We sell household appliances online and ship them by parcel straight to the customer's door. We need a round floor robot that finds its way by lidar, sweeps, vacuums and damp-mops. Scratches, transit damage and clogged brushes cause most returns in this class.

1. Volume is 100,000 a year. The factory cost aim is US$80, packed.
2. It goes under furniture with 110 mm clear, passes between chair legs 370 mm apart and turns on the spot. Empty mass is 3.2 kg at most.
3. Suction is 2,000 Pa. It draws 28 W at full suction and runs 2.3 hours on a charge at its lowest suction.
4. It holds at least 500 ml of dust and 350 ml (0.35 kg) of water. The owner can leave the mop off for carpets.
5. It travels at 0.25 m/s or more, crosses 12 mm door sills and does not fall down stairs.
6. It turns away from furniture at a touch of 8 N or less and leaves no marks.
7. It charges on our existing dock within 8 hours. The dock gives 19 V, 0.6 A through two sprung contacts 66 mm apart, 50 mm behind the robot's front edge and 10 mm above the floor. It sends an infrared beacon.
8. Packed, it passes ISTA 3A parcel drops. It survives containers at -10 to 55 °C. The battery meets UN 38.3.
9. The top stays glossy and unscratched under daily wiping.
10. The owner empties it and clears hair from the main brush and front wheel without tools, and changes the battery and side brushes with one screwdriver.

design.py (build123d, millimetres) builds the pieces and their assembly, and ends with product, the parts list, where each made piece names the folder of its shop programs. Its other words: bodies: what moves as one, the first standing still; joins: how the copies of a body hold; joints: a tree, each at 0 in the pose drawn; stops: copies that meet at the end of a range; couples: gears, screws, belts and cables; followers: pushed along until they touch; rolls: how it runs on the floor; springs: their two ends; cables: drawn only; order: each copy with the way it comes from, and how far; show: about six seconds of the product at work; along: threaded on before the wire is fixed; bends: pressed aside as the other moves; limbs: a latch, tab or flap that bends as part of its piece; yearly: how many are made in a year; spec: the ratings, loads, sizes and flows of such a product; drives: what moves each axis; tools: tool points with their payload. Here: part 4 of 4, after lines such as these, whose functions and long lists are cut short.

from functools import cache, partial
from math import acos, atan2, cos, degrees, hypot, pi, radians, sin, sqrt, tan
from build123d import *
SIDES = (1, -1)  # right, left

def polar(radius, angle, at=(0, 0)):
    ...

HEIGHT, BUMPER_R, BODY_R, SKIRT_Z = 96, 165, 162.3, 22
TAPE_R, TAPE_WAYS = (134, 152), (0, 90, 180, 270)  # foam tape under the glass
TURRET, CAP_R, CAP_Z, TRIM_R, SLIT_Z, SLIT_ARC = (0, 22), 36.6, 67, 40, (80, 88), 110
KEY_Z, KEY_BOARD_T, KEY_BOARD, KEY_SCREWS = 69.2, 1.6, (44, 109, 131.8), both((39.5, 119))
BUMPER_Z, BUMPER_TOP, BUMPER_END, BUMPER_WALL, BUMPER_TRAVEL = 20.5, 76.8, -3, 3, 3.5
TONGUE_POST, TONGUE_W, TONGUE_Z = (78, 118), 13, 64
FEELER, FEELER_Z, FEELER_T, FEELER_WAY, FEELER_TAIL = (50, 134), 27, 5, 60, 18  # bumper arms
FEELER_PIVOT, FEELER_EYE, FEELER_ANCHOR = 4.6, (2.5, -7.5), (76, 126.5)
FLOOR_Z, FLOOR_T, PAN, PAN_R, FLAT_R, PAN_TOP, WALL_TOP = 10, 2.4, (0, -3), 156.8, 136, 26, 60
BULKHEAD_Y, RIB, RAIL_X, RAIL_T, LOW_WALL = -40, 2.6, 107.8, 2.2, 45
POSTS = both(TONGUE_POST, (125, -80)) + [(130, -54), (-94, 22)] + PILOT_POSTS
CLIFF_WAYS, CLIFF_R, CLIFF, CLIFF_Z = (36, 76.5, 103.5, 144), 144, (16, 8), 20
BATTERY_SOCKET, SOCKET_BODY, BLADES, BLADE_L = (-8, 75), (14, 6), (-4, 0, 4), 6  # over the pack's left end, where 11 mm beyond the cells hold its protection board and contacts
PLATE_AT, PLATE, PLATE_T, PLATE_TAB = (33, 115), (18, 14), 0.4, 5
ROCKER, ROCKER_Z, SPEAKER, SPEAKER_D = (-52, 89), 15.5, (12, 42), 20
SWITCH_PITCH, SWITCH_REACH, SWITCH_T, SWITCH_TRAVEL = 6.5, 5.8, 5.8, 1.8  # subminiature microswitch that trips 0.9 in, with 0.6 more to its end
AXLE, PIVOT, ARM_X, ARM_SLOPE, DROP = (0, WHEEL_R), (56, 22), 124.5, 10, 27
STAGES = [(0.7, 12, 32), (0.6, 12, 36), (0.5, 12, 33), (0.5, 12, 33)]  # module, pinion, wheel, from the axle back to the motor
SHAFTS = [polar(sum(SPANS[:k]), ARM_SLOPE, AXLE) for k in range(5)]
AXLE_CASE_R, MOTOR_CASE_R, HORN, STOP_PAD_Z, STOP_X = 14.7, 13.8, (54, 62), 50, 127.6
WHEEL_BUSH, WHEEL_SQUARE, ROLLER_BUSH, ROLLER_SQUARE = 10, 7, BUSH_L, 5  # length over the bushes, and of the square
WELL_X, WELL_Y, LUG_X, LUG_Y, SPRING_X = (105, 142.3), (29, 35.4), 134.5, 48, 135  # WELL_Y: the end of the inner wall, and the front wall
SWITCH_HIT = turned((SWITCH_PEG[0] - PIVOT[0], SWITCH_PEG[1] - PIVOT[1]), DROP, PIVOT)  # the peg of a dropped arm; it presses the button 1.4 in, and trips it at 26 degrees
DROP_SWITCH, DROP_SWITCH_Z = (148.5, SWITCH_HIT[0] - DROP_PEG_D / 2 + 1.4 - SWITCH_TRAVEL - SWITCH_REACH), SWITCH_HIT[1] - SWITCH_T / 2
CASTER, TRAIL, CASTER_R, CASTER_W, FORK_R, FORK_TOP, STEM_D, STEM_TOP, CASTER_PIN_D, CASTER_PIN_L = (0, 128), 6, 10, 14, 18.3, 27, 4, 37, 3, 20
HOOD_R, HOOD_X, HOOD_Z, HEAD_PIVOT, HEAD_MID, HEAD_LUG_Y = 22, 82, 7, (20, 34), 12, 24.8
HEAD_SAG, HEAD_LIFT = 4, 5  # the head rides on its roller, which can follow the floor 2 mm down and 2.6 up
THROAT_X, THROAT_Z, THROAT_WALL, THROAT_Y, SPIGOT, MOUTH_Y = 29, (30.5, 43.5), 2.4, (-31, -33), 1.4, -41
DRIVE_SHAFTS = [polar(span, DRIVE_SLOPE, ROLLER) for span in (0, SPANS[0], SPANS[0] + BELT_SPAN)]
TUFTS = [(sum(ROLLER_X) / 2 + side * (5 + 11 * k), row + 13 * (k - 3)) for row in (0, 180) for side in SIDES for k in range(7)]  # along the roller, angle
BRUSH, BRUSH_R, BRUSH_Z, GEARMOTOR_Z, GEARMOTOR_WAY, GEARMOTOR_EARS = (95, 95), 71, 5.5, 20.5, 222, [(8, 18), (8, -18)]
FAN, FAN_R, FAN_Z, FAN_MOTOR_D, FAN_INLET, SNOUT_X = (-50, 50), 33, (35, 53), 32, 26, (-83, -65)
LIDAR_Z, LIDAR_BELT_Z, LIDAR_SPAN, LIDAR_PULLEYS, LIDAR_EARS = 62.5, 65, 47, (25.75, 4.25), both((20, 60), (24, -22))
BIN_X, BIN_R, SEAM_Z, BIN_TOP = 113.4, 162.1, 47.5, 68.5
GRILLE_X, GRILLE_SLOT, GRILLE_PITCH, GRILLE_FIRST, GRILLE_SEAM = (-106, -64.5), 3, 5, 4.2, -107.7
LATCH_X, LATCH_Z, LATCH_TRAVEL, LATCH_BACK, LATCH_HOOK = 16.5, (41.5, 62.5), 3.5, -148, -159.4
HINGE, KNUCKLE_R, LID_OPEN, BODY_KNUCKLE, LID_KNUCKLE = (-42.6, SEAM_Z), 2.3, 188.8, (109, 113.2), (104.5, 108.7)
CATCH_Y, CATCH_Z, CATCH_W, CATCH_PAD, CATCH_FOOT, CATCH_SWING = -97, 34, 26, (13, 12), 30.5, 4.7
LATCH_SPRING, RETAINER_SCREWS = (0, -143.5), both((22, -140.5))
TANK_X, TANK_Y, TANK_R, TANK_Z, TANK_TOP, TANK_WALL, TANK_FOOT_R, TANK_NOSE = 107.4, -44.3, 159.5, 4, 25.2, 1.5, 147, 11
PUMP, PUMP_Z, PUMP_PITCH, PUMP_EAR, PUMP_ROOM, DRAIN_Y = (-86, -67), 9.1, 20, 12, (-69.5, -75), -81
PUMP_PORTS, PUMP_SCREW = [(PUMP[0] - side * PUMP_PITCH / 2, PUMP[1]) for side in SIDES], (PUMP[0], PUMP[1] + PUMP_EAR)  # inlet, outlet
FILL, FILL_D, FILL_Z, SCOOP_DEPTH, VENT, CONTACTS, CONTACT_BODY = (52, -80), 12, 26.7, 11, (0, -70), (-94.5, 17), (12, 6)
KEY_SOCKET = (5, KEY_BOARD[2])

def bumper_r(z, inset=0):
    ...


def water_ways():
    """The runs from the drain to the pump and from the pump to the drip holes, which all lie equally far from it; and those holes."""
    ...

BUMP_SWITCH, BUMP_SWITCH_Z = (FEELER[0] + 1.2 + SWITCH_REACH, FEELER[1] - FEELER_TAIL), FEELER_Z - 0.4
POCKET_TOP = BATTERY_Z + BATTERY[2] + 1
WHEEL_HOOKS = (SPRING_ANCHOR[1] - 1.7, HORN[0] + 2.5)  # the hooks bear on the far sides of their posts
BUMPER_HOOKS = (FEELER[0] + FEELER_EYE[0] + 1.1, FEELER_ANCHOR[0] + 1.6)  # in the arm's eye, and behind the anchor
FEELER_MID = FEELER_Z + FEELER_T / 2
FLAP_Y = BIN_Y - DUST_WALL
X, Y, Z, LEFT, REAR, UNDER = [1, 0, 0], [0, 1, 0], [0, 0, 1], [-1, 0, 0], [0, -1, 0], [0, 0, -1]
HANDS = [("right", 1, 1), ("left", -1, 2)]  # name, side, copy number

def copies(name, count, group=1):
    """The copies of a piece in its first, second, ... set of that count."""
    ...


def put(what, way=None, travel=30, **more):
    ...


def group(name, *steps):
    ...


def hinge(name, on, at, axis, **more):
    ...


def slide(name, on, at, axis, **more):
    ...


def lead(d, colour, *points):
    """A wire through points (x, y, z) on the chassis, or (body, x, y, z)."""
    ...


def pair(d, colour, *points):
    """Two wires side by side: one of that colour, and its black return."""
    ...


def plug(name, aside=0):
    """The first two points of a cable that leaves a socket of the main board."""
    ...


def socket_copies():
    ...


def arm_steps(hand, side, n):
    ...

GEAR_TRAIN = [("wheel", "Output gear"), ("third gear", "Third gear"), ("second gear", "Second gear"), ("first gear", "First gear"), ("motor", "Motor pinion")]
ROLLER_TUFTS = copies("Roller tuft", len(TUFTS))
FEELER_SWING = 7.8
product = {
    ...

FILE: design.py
    "bodies": {
        "chassis": ["Chassis-1"],
        **{f"{hand} arm": [f"{hand.title()} arm-1", f"{hand.title()} arm cover-1", f"Wheel motor-{n}", *copies("Wheel bush", 2, n), *copies("Arm screw", 3, n), *copies("Gear pin", 3, n),
                           *copies("Wheel motor screw", 2, n)] for hand, _, n in HANDS},
        **{f"{hand} wheel": [f"{name}-{n}" for name in ("Wheel hub", "Tyre", "Hub screw", "Wheel axle", "Output gear")] for hand, _, n in HANDS},
        **{f"{hand} {body}": [f"{name}-{n}"] for hand, _, n in HANDS for body, name in GEAR_TRAIN[1:4]},
        **{f"{hand} motor": [f"Wheel motor rotor-{n}", f"Motor pinion-{n}"] for hand, _, n in HANDS},
        **{f"{hand} side brush": [f"Side gearmotor shaft-{n}", f"Side brush hub-{n}", f"Side brush screw-{n}", *copies("Side tuft", 3, n)] for hand, _, n in HANDS},
        **{f"{hand} bumper arm": [f"Bumper arm-{n}"] for hand, _, n in HANDS},
        **{f"{hand} {kind} button": [f"{kind.title()} button-{n}"] for hand, _, n in HANDS for kind in ("bumper", "drop")},
        "caster": ["Caster fork-1", "Caster stem-1", "Caster clip-1"],
        "caster roller": ["Caster roller-1", "Caster pin-1"],
        "brush head": ["Brush hood-1", "Head shaft-1", "Drive case-1", "Drive cover-1", "Roller motor-1", "Roller bush-1", "Gear pin-7", "Drive belt-1", "Bearing block-1",
                       "Brush guard-1", "Guard lip-1", *copies("Hood screw", 2), *copies("Drive screw", 3), *copies("Roller motor screw", 2)],
        "roller": ["Roller core-1", "Drive cap-1", "Idle cap-1", "Roller pin-1", "Felt washer-1", "Roller axle-1", "Output gear-3", *copies("Roller blade", 2), *ROLLER_TUFTS],
        "roller pulley": ["Belt pulley-1"],
        "roller motor": ["Roller motor rotor-1", "Motor pulley-1"],
        "lidar": ["Lidar head-1"],
        "lidar motor": ["Lidar motor pulley-1"],
        "fan": ["Fan impeller-1"],
        "bumper": ["Bumper-1", "Bumper window-1", "Bumper pad-1", "Sensor strip-1", "Bumper strip-1", *copies("Strip screw", 6)],
        "cassette": ["Bin body-1", "Water tank-1", "Tank lid-1", "Vent membrane-1", "Mop plate-1", "Mop cloth-1", "Fill plug-1", "Water pump-1", "Pump screw-1", "Contact pads-1", "Inlet flap-1",
                     *copies("Pump seal", 2), *copies("Hook tape", 2), *copies("Hinge pin", 2)],
        "bin lid": ["Bin lid-1", "Lid seal-1", "Filter frame-1", "Filter foam-1", "HEPA filter-1", "Latch retainer-1", *copies("Retainer screw", 2)],
        "latch": ["Latch-1"],
    },
    "joins": [
        ["Turret trim-1", "Top shell-1", "glue"], *[[name, other, "glue"] for name in copies("Plate tape", len(TAPE_WAYS)) for other in ("Top shell-1", "Top plate-1")],
        *[[name, "Bumper-1", "glue"] for name in ("Bumper window-1", "Bumper pad-1", "Sensor strip-1")],
        *[[name, "Key board-1", "solder"] for name in ("Key socket-1", *copies("Touch spring", 3))], *[[name, "Main board-1", "solder"] for name in socket_copies()],
        *[[name, "Chassis-1", "stake"] for name in copies("Charge plate", 2)],
        *[[name, "Chassis-1", "snap"] for name in ("Power switch-1", "Battery socket-1", "Throat bellows-1")],
        *[[name, "Chassis-1", "glue"] for name in ("Speaker-1", "Spring pins-1", *copies("Cliff sensor", 4), *copies("Battery foam", 2))],
        *[[name, f"{hand.title()} arm-1", "press"] for hand, _, n in HANDS for name in copies("Wheel bush", 2, n)],
        *[[f"{a}-{n}", f"{b}-{n}", how] for _, _, n in HANDS for a, b, how in (
            ("Motor pinion", "Wheel motor rotor", "press"), ("Output gear", "Wheel axle", "press"), ("Wheel hub", "Wheel axle", "press"), ("Tyre", "Wheel hub", "overmould"))],
        *[[f"Side brush hub-{n}", name, "overmould"] for _, _, n in HANDS for name in copies("Side tuft", 3, n)],
        ["Caster stem-1", "Caster fork-1", "press"], ["Caster pin-1", "Caster roller-1", "press"],
        ["Head shaft-1", "Brush hood-1", "press"], ["Brush guard-1", "Brush hood-1", "snap"], ["Guard lip-1", "Brush guard-1", "glue"],
        ["Roller bush-1", "Drive case-1", "press"], ["Motor pulley-1", "Roller motor rotor-1", "press"], ["Output gear-3", "Roller axle-1", "press"],
        *[[name, "Roller core-1", "glue"] for name in ("Drive cap-1", "Idle cap-1", *copies("Roller blade", 2))],
        *[[name, "Roller core-1", "press"] for name in ROLLER_TUFTS],  # each is folded round a wire staple that bites into its hole
        ["Roller pin-1", "Idle cap-1", "press"], ["Felt washer-1", "Idle cap-1", "glue"],
        ["Duct lid-1", "Air duct-1", "weld"], ["Duct gasket-1", "Air duct-1", "glue"], ["Inlet gasket-1", "Fan-1", "glue"], ["Outlet gasket-1", "Fan-1", "glue"],
        ["Fan mount-1", "Fan-1", "press"],
        ["Tank lid-1", "Bin body-1", "snap"], ["Tank lid-1", "Water tank-1", "weld"], ["Mop plate-1", "Water tank-1", "weld"],
        ["Fill plug-1", "Tank lid-1", "press"], ["Vent membrane-1", "Tank lid-1", "glue"], ["Contact pads-1", "Water tank-1", "glue"], ["Lid seal-1", "Bin lid-1", "glue"],
        ["Inlet flap-1", "Bin body-1", "glue"], *[[name, "Bin body-1", "press"] for name in copies("Hinge pin", 2)],
        *[[name, other, how] for name in copies("Hook tape", 2) for other, how in (("Mop plate-1", "glue"), ("Mop cloth-1", "sew"))],
        ["Filter frame-1", "Bin lid-1", "press"], ["HEPA filter-1", "Filter frame-1", "press"],  # both are pushed in and pulled out by hand
    ],

    "joints": [
        *[hinge(f"{hand} arm", "chassis", (side * ARM_X, *PIVOT), X, range=[0, DROP], lifted=True) for hand, side, _ in HANDS],
        *[hinge(f"{hand} {body}", f"{hand} arm", (side * ARM_X, *at), LEFT) for hand, side, _ in HANDS for (body, _), at in zip(GEAR_TRAIN, SHAFTS)],
        *[hinge(f"{hand} side brush", "chassis", (side * BRUSH[0], BRUSH[1], GEARMOTOR_Z), [0, 0, side]) for hand, side, _ in HANDS],
        hinge("caster", "chassis", (*CASTER, FORK_TOP), Z),
        hinge("caster roller", "caster", (0, CASTER[1] - TRAIL, CASTER_R), LEFT),
        hinge("brush head", "chassis", (HEAD_MID, *HEAD_PIVOT), LEFT, range=[-HEAD_SAG, HEAD_LIFT], lifted=True, holds_by="load"),  # its weight presses the roller on the floor
        *[hinge(name, "brush head", (HOOD_X, *at), LEFT) for name, at in zip(("roller", "roller pulley", "roller motor"), DRIVE_SHAFTS)],
        hinge("lidar", "chassis", (*TURRET, LIDAR_Z), Z),
        hinge("lidar motor", "chassis", (TURRET[0], TURRET[1] - LIDAR_SPAN, LIDAR_Z), Z),
        hinge("fan", "chassis", (*FAN, FAN_Z[0]), Z),
        slide("bumper", "chassis", (0, TONGUE_POST[1], TONGUE_Z), REAR, range=[0, BUMPER_TRAVEL]),  # struck off centre, it also yaws on its posts and trips one switch only
        *[hinge(f"{hand} bumper arm", "chassis", (side * FEELER[0], FEELER[1], FEELER_MID), [0, 0, -side], range=[0, FEELER_SWING]) for hand, side, _ in HANDS],
        *[slide(f"{hand} bumper button", "chassis", (side * BUMP_SWITCH[0], BUMP_SWITCH[1], FEELER_MID), [-side, 0, 0], range=[0, SWITCH_TRAVEL], after={"bumper": BUMPER_TRAVEL})
          for hand, side, _ in HANDS],
        *[slide(f"{hand} drop button", "chassis", (side * DROP_SWITCH[0], DROP_SWITCH[1], SWITCH_HIT[1]), REAR, range=[0, SWITCH_TRAVEL]) for hand, side, _ in HANDS],
        slide("cassette", "chassis", (0, -80, SKIRT_Z), REAR, range=[0, 300], comes_out=True, after={"latch": LATCH_TRAVEL}),
        hinge("bin lid", "cassette", (0, *HINGE), LEFT, range=[0, LID_OPEN], after={"latch": LATCH_TRAVEL, "cassette": 290, "right catch": CATCH_SWING, "left catch": CATCH_SWING}, holds_by="hand"),
        slide("latch", "bin lid", (0, LATCH_BACK, LATCH_Z[0]), UNDER, range=[0, LATCH_TRAVEL]),
    ],
    "stops": [
        *[{"joint": f"{hand} arm", "at": at, "between": [f"{hand.title()} {own}-1", other]}
          for hand, _, _ in HANDS for at, own, other in ((0, "arm", "Top shell-1"), (DROP, "arm cover", "Chassis-1"))],
        *[{"joint": "brush head", "at": at, "between": ["Brush hood-1", other]} for at, other in ((-HEAD_SAG, "Chassis-1"), (HEAD_LIFT, "Top shell-1"))],
        *[{"joint": "bumper", "at": at, "between": ["Bumper-1", "Chassis-1"]} for at in (0, BUMPER_TRAVEL)],
        *[{"joint": "latch", "at": at, "between": ["Latch-1", other]} for at, other in ((0, "Bin lid-1"), (LATCH_TRAVEL, "Bin body-1"))],
        *[{"joint": "bin lid", "at": at, "between": ["Bin lid-1", "Bin body-1"]} for at in (0, LID_OPEN)],
        {"joint": "cassette", "at": 0, "between": ["Contact pads-1", "Spring pins-1"]},  # the pins give; two ribs on the bulkhead stop it 0.8 further in
    ],
    "couples": [
        *[{"follows": f"{hand} {fast}", "drive": f"{hand} {slow}", "ratio": -wheel / pinion, "between": [f"{small}-{n}", f"{large}-{n}"]}
          for hand, _, n in HANDS for (slow, large), (fast, small), (_, pinion, wheel) in zip(GEAR_TRAIN, GEAR_TRAIN[1:], STAGES)],
        {"follows": "roller pulley", "drive": "roller", "ratio": -STAGES[0][2] / STAGES[0][1], "between": ["Belt pulley-1", "Output gear-3"]},
        {"follows": "roller motor", "drive": "roller pulley", "between": ["Motor pulley-1", "Belt pulley-1"], "belt": "Drive belt-1"},
        {"follows": "lidar motor", "drive": "lidar", "between": ["Lidar motor pulley-1", "Lidar head-1"], "belt": "Lidar belt-1"},
    ],
    "followers": [
        *[{"joint": f"{hand} bumper arm", "between": [f"Bumper arm-{n}", "Bumper-1"], "toward": -1} for hand, _, n in HANDS],
        *[{"joint": f"{hand} bumper button", "between": [f"Bumper button-{n}", f"Bumper arm-{n}"], "toward": 1} for hand, _, n in HANDS],
        *[{"joint": f"{hand} drop button", "between": [f"Drop button-{n}", f"{hand.title()} arm cover-1"], "toward": -1} for hand, _, n in HANDS],
    ],
    "limbs": [
        *[{"name": f"{hand} catch", "of": "Bin lid-1", "at": [side * (BIN_X - 3), CATCH_Y, SEAM_Z], "axis": [0, side, 0], "range": [0, CATCH_SWING],
           "box": [[side * (BIN_X - 2.5) + end * 2.5, CATCH_Y + end * (CATCH_W / 2 + 1), z] for end, z in ((-1, CATCH_FOOT - 1), (1, SEAM_Z - 0.1))]} for hand, side, _ in HANDS],
        {"name": "inlet flap", "of": "Inlet flap-1", "box": [[-THROAT_X - 3, THROAT_Z[0] - 2, -1], [THROAT_X + 3, THROAT_Z[1], 1]], "at": [0, FLAP_Y - 0.25, THROAT_Z[1]], "axis": LEFT, "range": [0, 60]},
    ],
    "bends": [["Throat bellows-1", "Brush hood-1"], ["Throat bellows-1", "Bin body-1"], ["Duct gasket-1", "Bin lid-1"]],
    "springs": [
        *[{"copy": f"Wheel spring-{n}", "from": ["chassis", [side * SPRING_X, WHEEL_HOOKS[0], HORN[1]]], "to": [f"{hand} arm", [side * SPRING_X, WHEEL_HOOKS[1], HORN[1]]]} for hand, side, n in HANDS],
        *[{"copy": f"Bumper spring-{n}", "from": [f"{hand} bumper arm", [side * BUMPER_HOOKS[0], FEELER_ANCHOR[1], FEELER_MID]],
           "to": ["chassis", [side * BUMPER_HOOKS[1], FEELER_ANCHOR[1], FEELER_MID]]} for hand, side, n in HANDS],
        {"copy": "Latch spring-1", "from": ["bin lid", [*LATCH_SPRING, SEAM_Z]], "to": ["latch", [*LATCH_SPRING, LATCH_Z[1]]]},
    ],
    "rolls": {"along": Y, "wheels": [["right wheel", "Tyre-1"], ["left wheel", "Tyre-2"], ["caster roller", "Caster roller-1"]]},
    "drives": [
        *[{"joint": f"{hand} wheel", "by": [f"Wheel motor-{n}", f"Wheel motor rotor-{n}"], "rated": 0.15, "peak": 0.5, "speed": 480} for hand, _, n in HANDS],
        *[{"joint": f"{hand} side brush", "by": [f"Side gearmotor-{n}", f"Side gearmotor shaft-{n}"], "rated": 0.02, "peak": 0.08, "speed": 960} for hand, _, n in HANDS],
        {"joint": "roller", "by": ["Roller motor-1", "Roller motor rotor-1"], "rated": 0.035, "peak": 0.15, "speed": 7200},
        {"joint": "lidar", "by": ["Lidar base-1", "Lidar motor pulley-1"], "rated": 0.003, "peak": 0.008, "speed": 1980},
        {"joint": "fan", "by": ["Fan-1", "Fan impeller-1"], "rated": 0.006, "peak": 0.012, "speed": 102000},
    ],
    "tools": [{"on": "Water tank-1", "at": [0, -92, 16], "payload_kg": 0.35}],
    # Rails. Dock 19 V 0.6 A: charge plates, "dock" lead, MAX1873 charger (16.8 V 0.5 A, on without the controller), battery. Battery 14.4 V, 2 A running and 4 A peak: "battery" lead, fuse, "switch" lead and
    # rocker, which cuts the battery from all drives. 5 V 2 A from the step-down converter, which battery and dock feed through a diode each; 3.3 V 0.5 A from the regulator behind it.
    # Wheel motors (limited to 0.65 A, which gives their peak torque): a DRV8870 bridge each, on the "wheel" leads, which also carry the Hall encoder and the drop switch to the controller.
    # Roller (2 A stalled) and side brushes (0.4 A): low-side MOSFETs with flywheel diodes and a shunt each against jams, on the "roller" and "brush" leads. Fan (1.1 A): own driver, with PWM and speed
    # wires, on the "fan" lead. Pump (5 V 0.1 A): MOSFET, "pump" lead, spring pins. Lidar (5 V 0.24 A): serial port of the mapping module, "lidar" lead. Speaker: amplifier, "speaker" lead.
    # Cliff sensors and bumper switches: "sensors" leads. Infrared strip: "bumper" lead. Touch keys: "keys" lead. All sensors run on 3.3 V.
    "cables": [
        *pair(1.6, "red", *plug("battery"), (6.5, 68, 63.5), (4, 62.5, 60), (-1, 59.5, 57.8), (-6.5, 62, 57.4), (BATTERY_SOCKET[0], BATTERY_SOCKET[1] - SOCKET_BODY[0] / 2, POCKET_TOP + FLOOR_T + 1.6)),
        *[lead(1.6, "red", *plug("switch", 2 * side), (16 + side, 69.5 - side, 66.5), (4, 71 - side, 69), (-14, 74.5 - side, 65), (-26, 79 - side, 55), (-40, 84 - side, 47),
               (ROCKER[0] - side * 3.5, ROCKER[1], ROCKER_Z + 17.1)) for side in SIDES],
        *[lead(1.4, colour, *plug("dock", -side), (14 + side, 147, 55.5), *way, (side * 38, 121, 33), (side * 43, PLATE_AT[1], 22), (side * 43, PLATE_AT[1], FLOOR_Z + FLOOR_T + PLATE_T))
          for side, colour, way in ((1, "red", [(22, 140, 46)]), (-1, "black", [(10, 145, 42), (-12, 141, 35)]))],
        *pair(1.4, "red", *plug("right wheel", -6), (85, 65, 68), (92.5, 61.5, 66), ("right arm", 91.5, 51.5, 62), ("right arm", 89, 49.6, 53.9)),
        *pair(1.4, "red", *plug("left wheel", -6), (-70, 75, 63.5), (-84, 68, 66), (-93, 61, 67), ("left arm", -90, 51, 63), ("left arm", -89, 49.6, 53.9)),
        *pair(1, "blue", *plug("right wheel"), (84.5, 68, 65), (96, 64, 68), ("right arm", 89.5, 54, 64), ("right arm", 89, 53.5, 54.2)),
        *pair(1, "blue", *plug("left wheel"), (-65, 73, 64), (-84, 71, 68), (-96, 63, 68), ("left arm", -89, 55, 64), ("left arm", -89, 53.5, 54.2)),
        *[wire for hand, side, _ in HANDS for wire in pair(1, "yellow", *plug(f"{hand} wheel", 6), *([(-70, 77, 60.5)] if side < 0 else []), (side * 100, 74, 59), (side * 128, 73, 57), (side * 143, 58, 59),
                                                         (side * 150, 42, 58), (side * 153, 26, 55), (side * 153, 17.5, 50.5), (side * 152, 18.5, 46), (side * 151, DROP_SWITCH[1] - 4.2, SWITCH_HIT[1]))],
        *[lead(1.2, "red", *plug(f"{hand} brush", side), (side * 84, 95, 63), (side * 88.5, 82, 60), (side * 88.5, 78.4, GEARMOTOR_Z + 33)) for hand, side, _ in HANDS],
        *[lead(1.2, "black", *plug(f"{hand} brush", -side), (side * 78.5, 94, 61.5), (side * 79.5, 91.5, 58.5), (side * 77.8, 90.2, GEARMOTOR_Z + 33)) for hand, side, _ in HANDS],
        lead(1.4, "red", *plug("roller", 1), (50.5, 35, 56.5), (46.5, 37, 46.5), ("brush head", 43, 32.5, 39), ("brush head", 43, 23.2, 38.3)),
        lead(1.4, "black", *plug("roller", -1), (47, 31, 64), (41, 19, 64), ("brush head", 39, 9, 58), ("brush head", 42, 6.4, 53.5)),
        *pair(1.3, "red", *plug("fan"), (-35, 75, 62.6), (-23, 74, 56), (-20.5, 69.5, 49), (-21.4, 66.5, 47)),
        *pair(1, "white", *plug("pump"), (27.5, 52, 56), (18, 38, 45), (-14, 35, 36), (-33.6, 28.6, 30), (-60, 21, 30), (-82, 18, 30), (-88.5, 8, 30), (-93, -10, 25),
              (CONTACTS[0], -28, CONTACTS[1]), (CONTACTS[0], BULKHEAD_Y + RIB + 1.5, CONTACTS[1])),
        *pair(1, "white", *[("cassette", *p) for p in ((CONTACTS[0], TANK_Y - TANK_WALL - 1.8, CONTACTS[1]), (CONTACTS[0], -53, CONTACTS[1]), (CONTACTS[0], PUMP[1] + 7, CONTACTS[1]))]),
        *pair(1, "white", *plug("speaker"), (39, 34, 55), (24, 38, 32), (13, 42, 23), (13, 42, FLOOR_Z + FLOOR_T + 5)),
        *[wire for hand, side, _ in HANDS for wire in (
            *pair(0.9, "yellow", *plug(f"{hand} sensors", side * 4), (side * 29, 146, 56), (side * 33, 139, 40), (side * 33.6, 137, CLIFF_Z + 5.5)),
            *pair(0.9, "white", *plug(f"{hand} sensors"), (side * 35, 144, 54.5), (side * 48, 133.5, 46), (side * 65, 119.5, 39), (side * 66.5, 116, 34),
                  (side * (BUMP_SWITCH[0] + 4.2), BUMP_SWITCH[1], FEELER_MID)),
            *pair(0.9, "yellow", *plug(f"{hand} sensors", -side * 4), (side * 40, 145, 56), (side * 76, 129, 44), (side * 100, 108, 40), (side * 114, 87, 36), (side * 116.5, 81.6, CLIFF_Z + 5.5)))],
        # These three hang in loops, so that the top can be lifted 80 mm and unplugged.
        *pair(1.2, "orange", *plug("bumper"), (0, 144, 55.5), (0, 139.5, 50.5), (0, 118, 50.5), (5, 111, 45.5), (9, 118, 40.5), (3, 140, 46), ("bumper", 0, 152, 47.5),
              ("bumper", 0, bumper_r(47.5, BUMPER_WALL + 3), 47.5)),
        *pair(1.2, "orange", *plug("lidar"), (-6, 64, 62), (-8, 55, 57), (-12.5, 51.5, 44), (-12.5, 50, 27.5), (-5, 49.5, 22), (1, 48, 29), (0, 48, 44), (0, TURRET[1] + 26, LIDAR_Z - 8)),
        *pair(1.1, "orange", *plug("keys"), (-16.5, 145.5, 57), (-17, 142.5, 51.5), (-18.5, 125, 49), (-13.5, 115.5, 51.5), (-6, 122, 54), (-7, 142, 53), (-6, 149.5, 60), (0, 147, 66),
              (KEY_SOCKET[0], 140, 66.3), (KEY_SOCKET[0], KEY_SOCKET[1] + 1.8, KEY_Z - KEY_BOARD_T - 2.15)),
    ],
    "order": [
        put("Chassis-1"), put(copies("Cliff sensor", 4), Z), put(copies("Charge plate", 2), UNDER), put("Power switch-1", UNDER), put("Battery socket-1", UNDER, 60), put("Speaker-1", Z), put("Spring pins-1", Y, 10),
        group("caster", put("Caster fork-1"), put("Caster stem-1", UNDER), put("Caster roller-1", UNDER), put("Caster pin-1", X)),
        put("@caster", UNDER, 40), put("Caster clip-1", LEFT, 10),
        *[step for hand in HANDS for step in arm_steps(*hand)],
        group("roller drive", put("Drive case-1"), put("Roller bush-1", LEFT), put("Gear pin-7", X), put(["Roller motor-1", "Roller motor rotor-1"], LEFT), put(copies("Roller motor screw", 2), X),
              *[put(name, X) for name in ("Motor pulley-1", "Roller axle-1", "Output gear-3", "Belt pulley-1")],
              put("Drive belt-1", in_place="wound"),
              put("Drive cover-1", X), put(copies("Drive screw", 3), X)),
        group("brush head", put("Brush hood-1"), put("Head shaft-1", LEFT, 50), put("@roller drive", X, 50), put(copies("Hood screw", 2), X)),
        put("@brush head", Z, 70), put(copies("Shaft clamp", 2), Z), put(copies("Clamp screw", 2), Z), put("Throat bellows-1", REAR),
        *[put([f"Side gearmotor-{n}", f"Side gearmotor shaft-{n}"], Z, 60) for _, _, n in HANDS], put(copies("Gearmotor screw", 4), Z),
        put(copies("Bumper arm", 2), Z), put(copies("Bumper arm washer", 2), Z), put(copies("Bumper arm screw", 2), Z), put(copies("Bumper spring", 2), Z),
        *[put([f"Bumper switch-{n}", f"Bumper button-{n}"], Z) for _, _, n in HANDS], put(copies("Switch screw", 2, 2), Z),
        group("fan", put(["Fan-1", "Fan impeller-1"]), put("Fan mount-1", UNDER), put("Inlet gasket-1", Z), put("Outlet gasket-1", REAR)), put("@fan", Z, 50),
        group("duct", put("Air duct-1"), put("Duct lid-1", Z), put("Duct gasket-1", REAR)), put("@duct", Z, 40), put(copies("Duct screw", 2), Z),
        group("main board", put("Main board-1"), put(socket_copies(), Z)), put("@main board", Z), put(copies("Board screw", 4), Z),
        group("filter", put("Filter frame-1"), put("Filter foam-1", Z), put("HEPA filter-1", Z)),
        group("bin lid", put("Bin lid-1"), put("Latch-1", UNDER, 40), put("Latch spring-1", UNDER), put("Latch retainer-1", UNDER), put(copies("Retainer screw", 2), UNDER),
              put("Lid seal-1", UNDER), put("@filter", UNDER)),
        group("tank lid", put("Tank lid-1"), put("Vent membrane-1", UNDER)),
        group("tank", put("Water tank-1"), put("Mop plate-1", UNDER), put("Contact pads-1", Z), put(copies("Pump seal", 2), Z), put("Water pump-1", Z), put("Pump screw-1", Z),
              put("@tank lid", Z), put("Fill plug-1", Z), put(copies("Hook tape", 2), UNDER), put("Mop cloth-1", UNDER)),
        group("cassette", put("Bin body-1"), put("Inlet flap-1", Z), put("@bin lid", Z, 40), put("Hinge pin-1", X), put("Hinge pin-2", LEFT), put("@tank", UNDER)),
        put("@cassette", REAR, 140),
        group("bumper", put("Bumper-1"), put("Bumper window-1", Y, 60), put("Bumper pad-1", Y, 60), put("Sensor strip-1", REAR, 60)),
        group("key board", put("Key board-1"), put("Key socket-1", UNDER), put(copies("Touch spring", 3), Z)),
        group("lidar", put(["Lidar base-1", "Lidar head-1", "Lidar motor pulley-1"]), put("Lidar belt-1", in_place="wound")),
        group("top", put("Top shell-1"), put("Turret cap-1", UNDER, 40), put(copies("Turret screw", 3), UNDER), put("@lidar", UNDER, 50), put(copies("Lidar screw", 4), UNDER),
              put(["Power key-1", *copies("Side key", 2)], UNDER), put("@key board", UNDER), put(copies("Key board washer", 2), UNDER), put(copies("Key board screw", 2), UNDER),
              put("Turret trim-1", Z), put(copies("Plate tape", len(TAPE_WAYS)), Z), put("Top plate-1", Z), put("@bumper", Y, 170)),
        put("@top", Z, 90), put(copies("Case screw", len(POSTS)), UNDER, 70), put("Bumper strip-1", UNDER), put(copies("Strip screw", 6), UNDER),
        put(copies("Battery foam", 2), UNDER, 50), put("Battery-1", UNDER, 50), put("Battery door-1", UNDER), put(copies("Door screw", 2), UNDER),
        group("roller", put("Roller core-1"), *[put(f"Roller tuft-{k}", [0, *polar(1, angle)], 15) for k, (_, angle) in enumerate(TUFTS, 1)], put("Roller blade-1", Z), put("Roller blade-2", UNDER),
              put("Drive cap-1", X), put("Idle cap-1", LEFT), put("Roller pin-1", LEFT), put("Felt washer-1", LEFT), put("Bearing block-1", LEFT)),
        put("@roller", path=[[-ROLLER_SQUARE - 0.3, 0, 0], [0, 0, -50]]),
        group("guard", put("Brush guard-1"), put("Guard lip-1", UNDER)), put("@guard", UNDER),
        *[step for hand, _, n in HANDS for step in (group(f"{hand} side brush", put(copies("Side tuft", 3, n)), put(f"Side brush hub-{n}", Z)), put(f"@{hand} side brush", UNDER))],
        put(copies("Side brush screw", 2), UNDER),
    ],
    "show": [
        {"move": {"lidar": 720, "fan": 1440, "roller": 360, "right side brush": 240, "left side brush": 240}, "seconds": 1, "steady": True},
        {"move": {"roll": 400, "brush head": 3, "lidar": 2880, "fan": 5760, "roller": 2880, "right side brush": 1440, "left side brush": 1440}, "seconds": 2.5, "steady": True},
        {"move": {"bumper": BUMPER_TRAVEL, "lidar": 3240, "fan": 6480, "roller": 3240, "right side brush": 1560, "left side brush": 1560}, "seconds": 0.3},
        {"move": {"roll": 200, "bumper": 0, "brush head": 0, "caster": 180, "lidar": 4320, "fan": 8640, "roller": 4320, "right side brush": 2160, "left side brush": 2160}, "seconds": 1.2},
        {"move": {"latch": LATCH_TRAVEL}, "seconds": 0.3},
        {"move": {"cassette": 130}, "seconds": 1},
    ],
    "spec": {
        "size": [330, 330, HEIGHT],
        "grams": 2900,
        "volts": 14.4, "watts": 28, "run_hours": 2.3,
        "flows": [
            {"of": "air", "bar": 0.02, "in": [0, -29, sum(THROAT_Z) / 2], "out": [sum(GRILLE_X) / 2, -133, SEAM_Z + GRILLE_FIRST], "open": {"inlet flap": 60}},
            {"of": "water", "bar": 0.1, "in": [PUMP_PORTS[0][0], DRAIN_Y, TANK_Z + 1], "out": [*water_ways()[1][0], TANK_Z - 1.1]},
        ],
    },
}
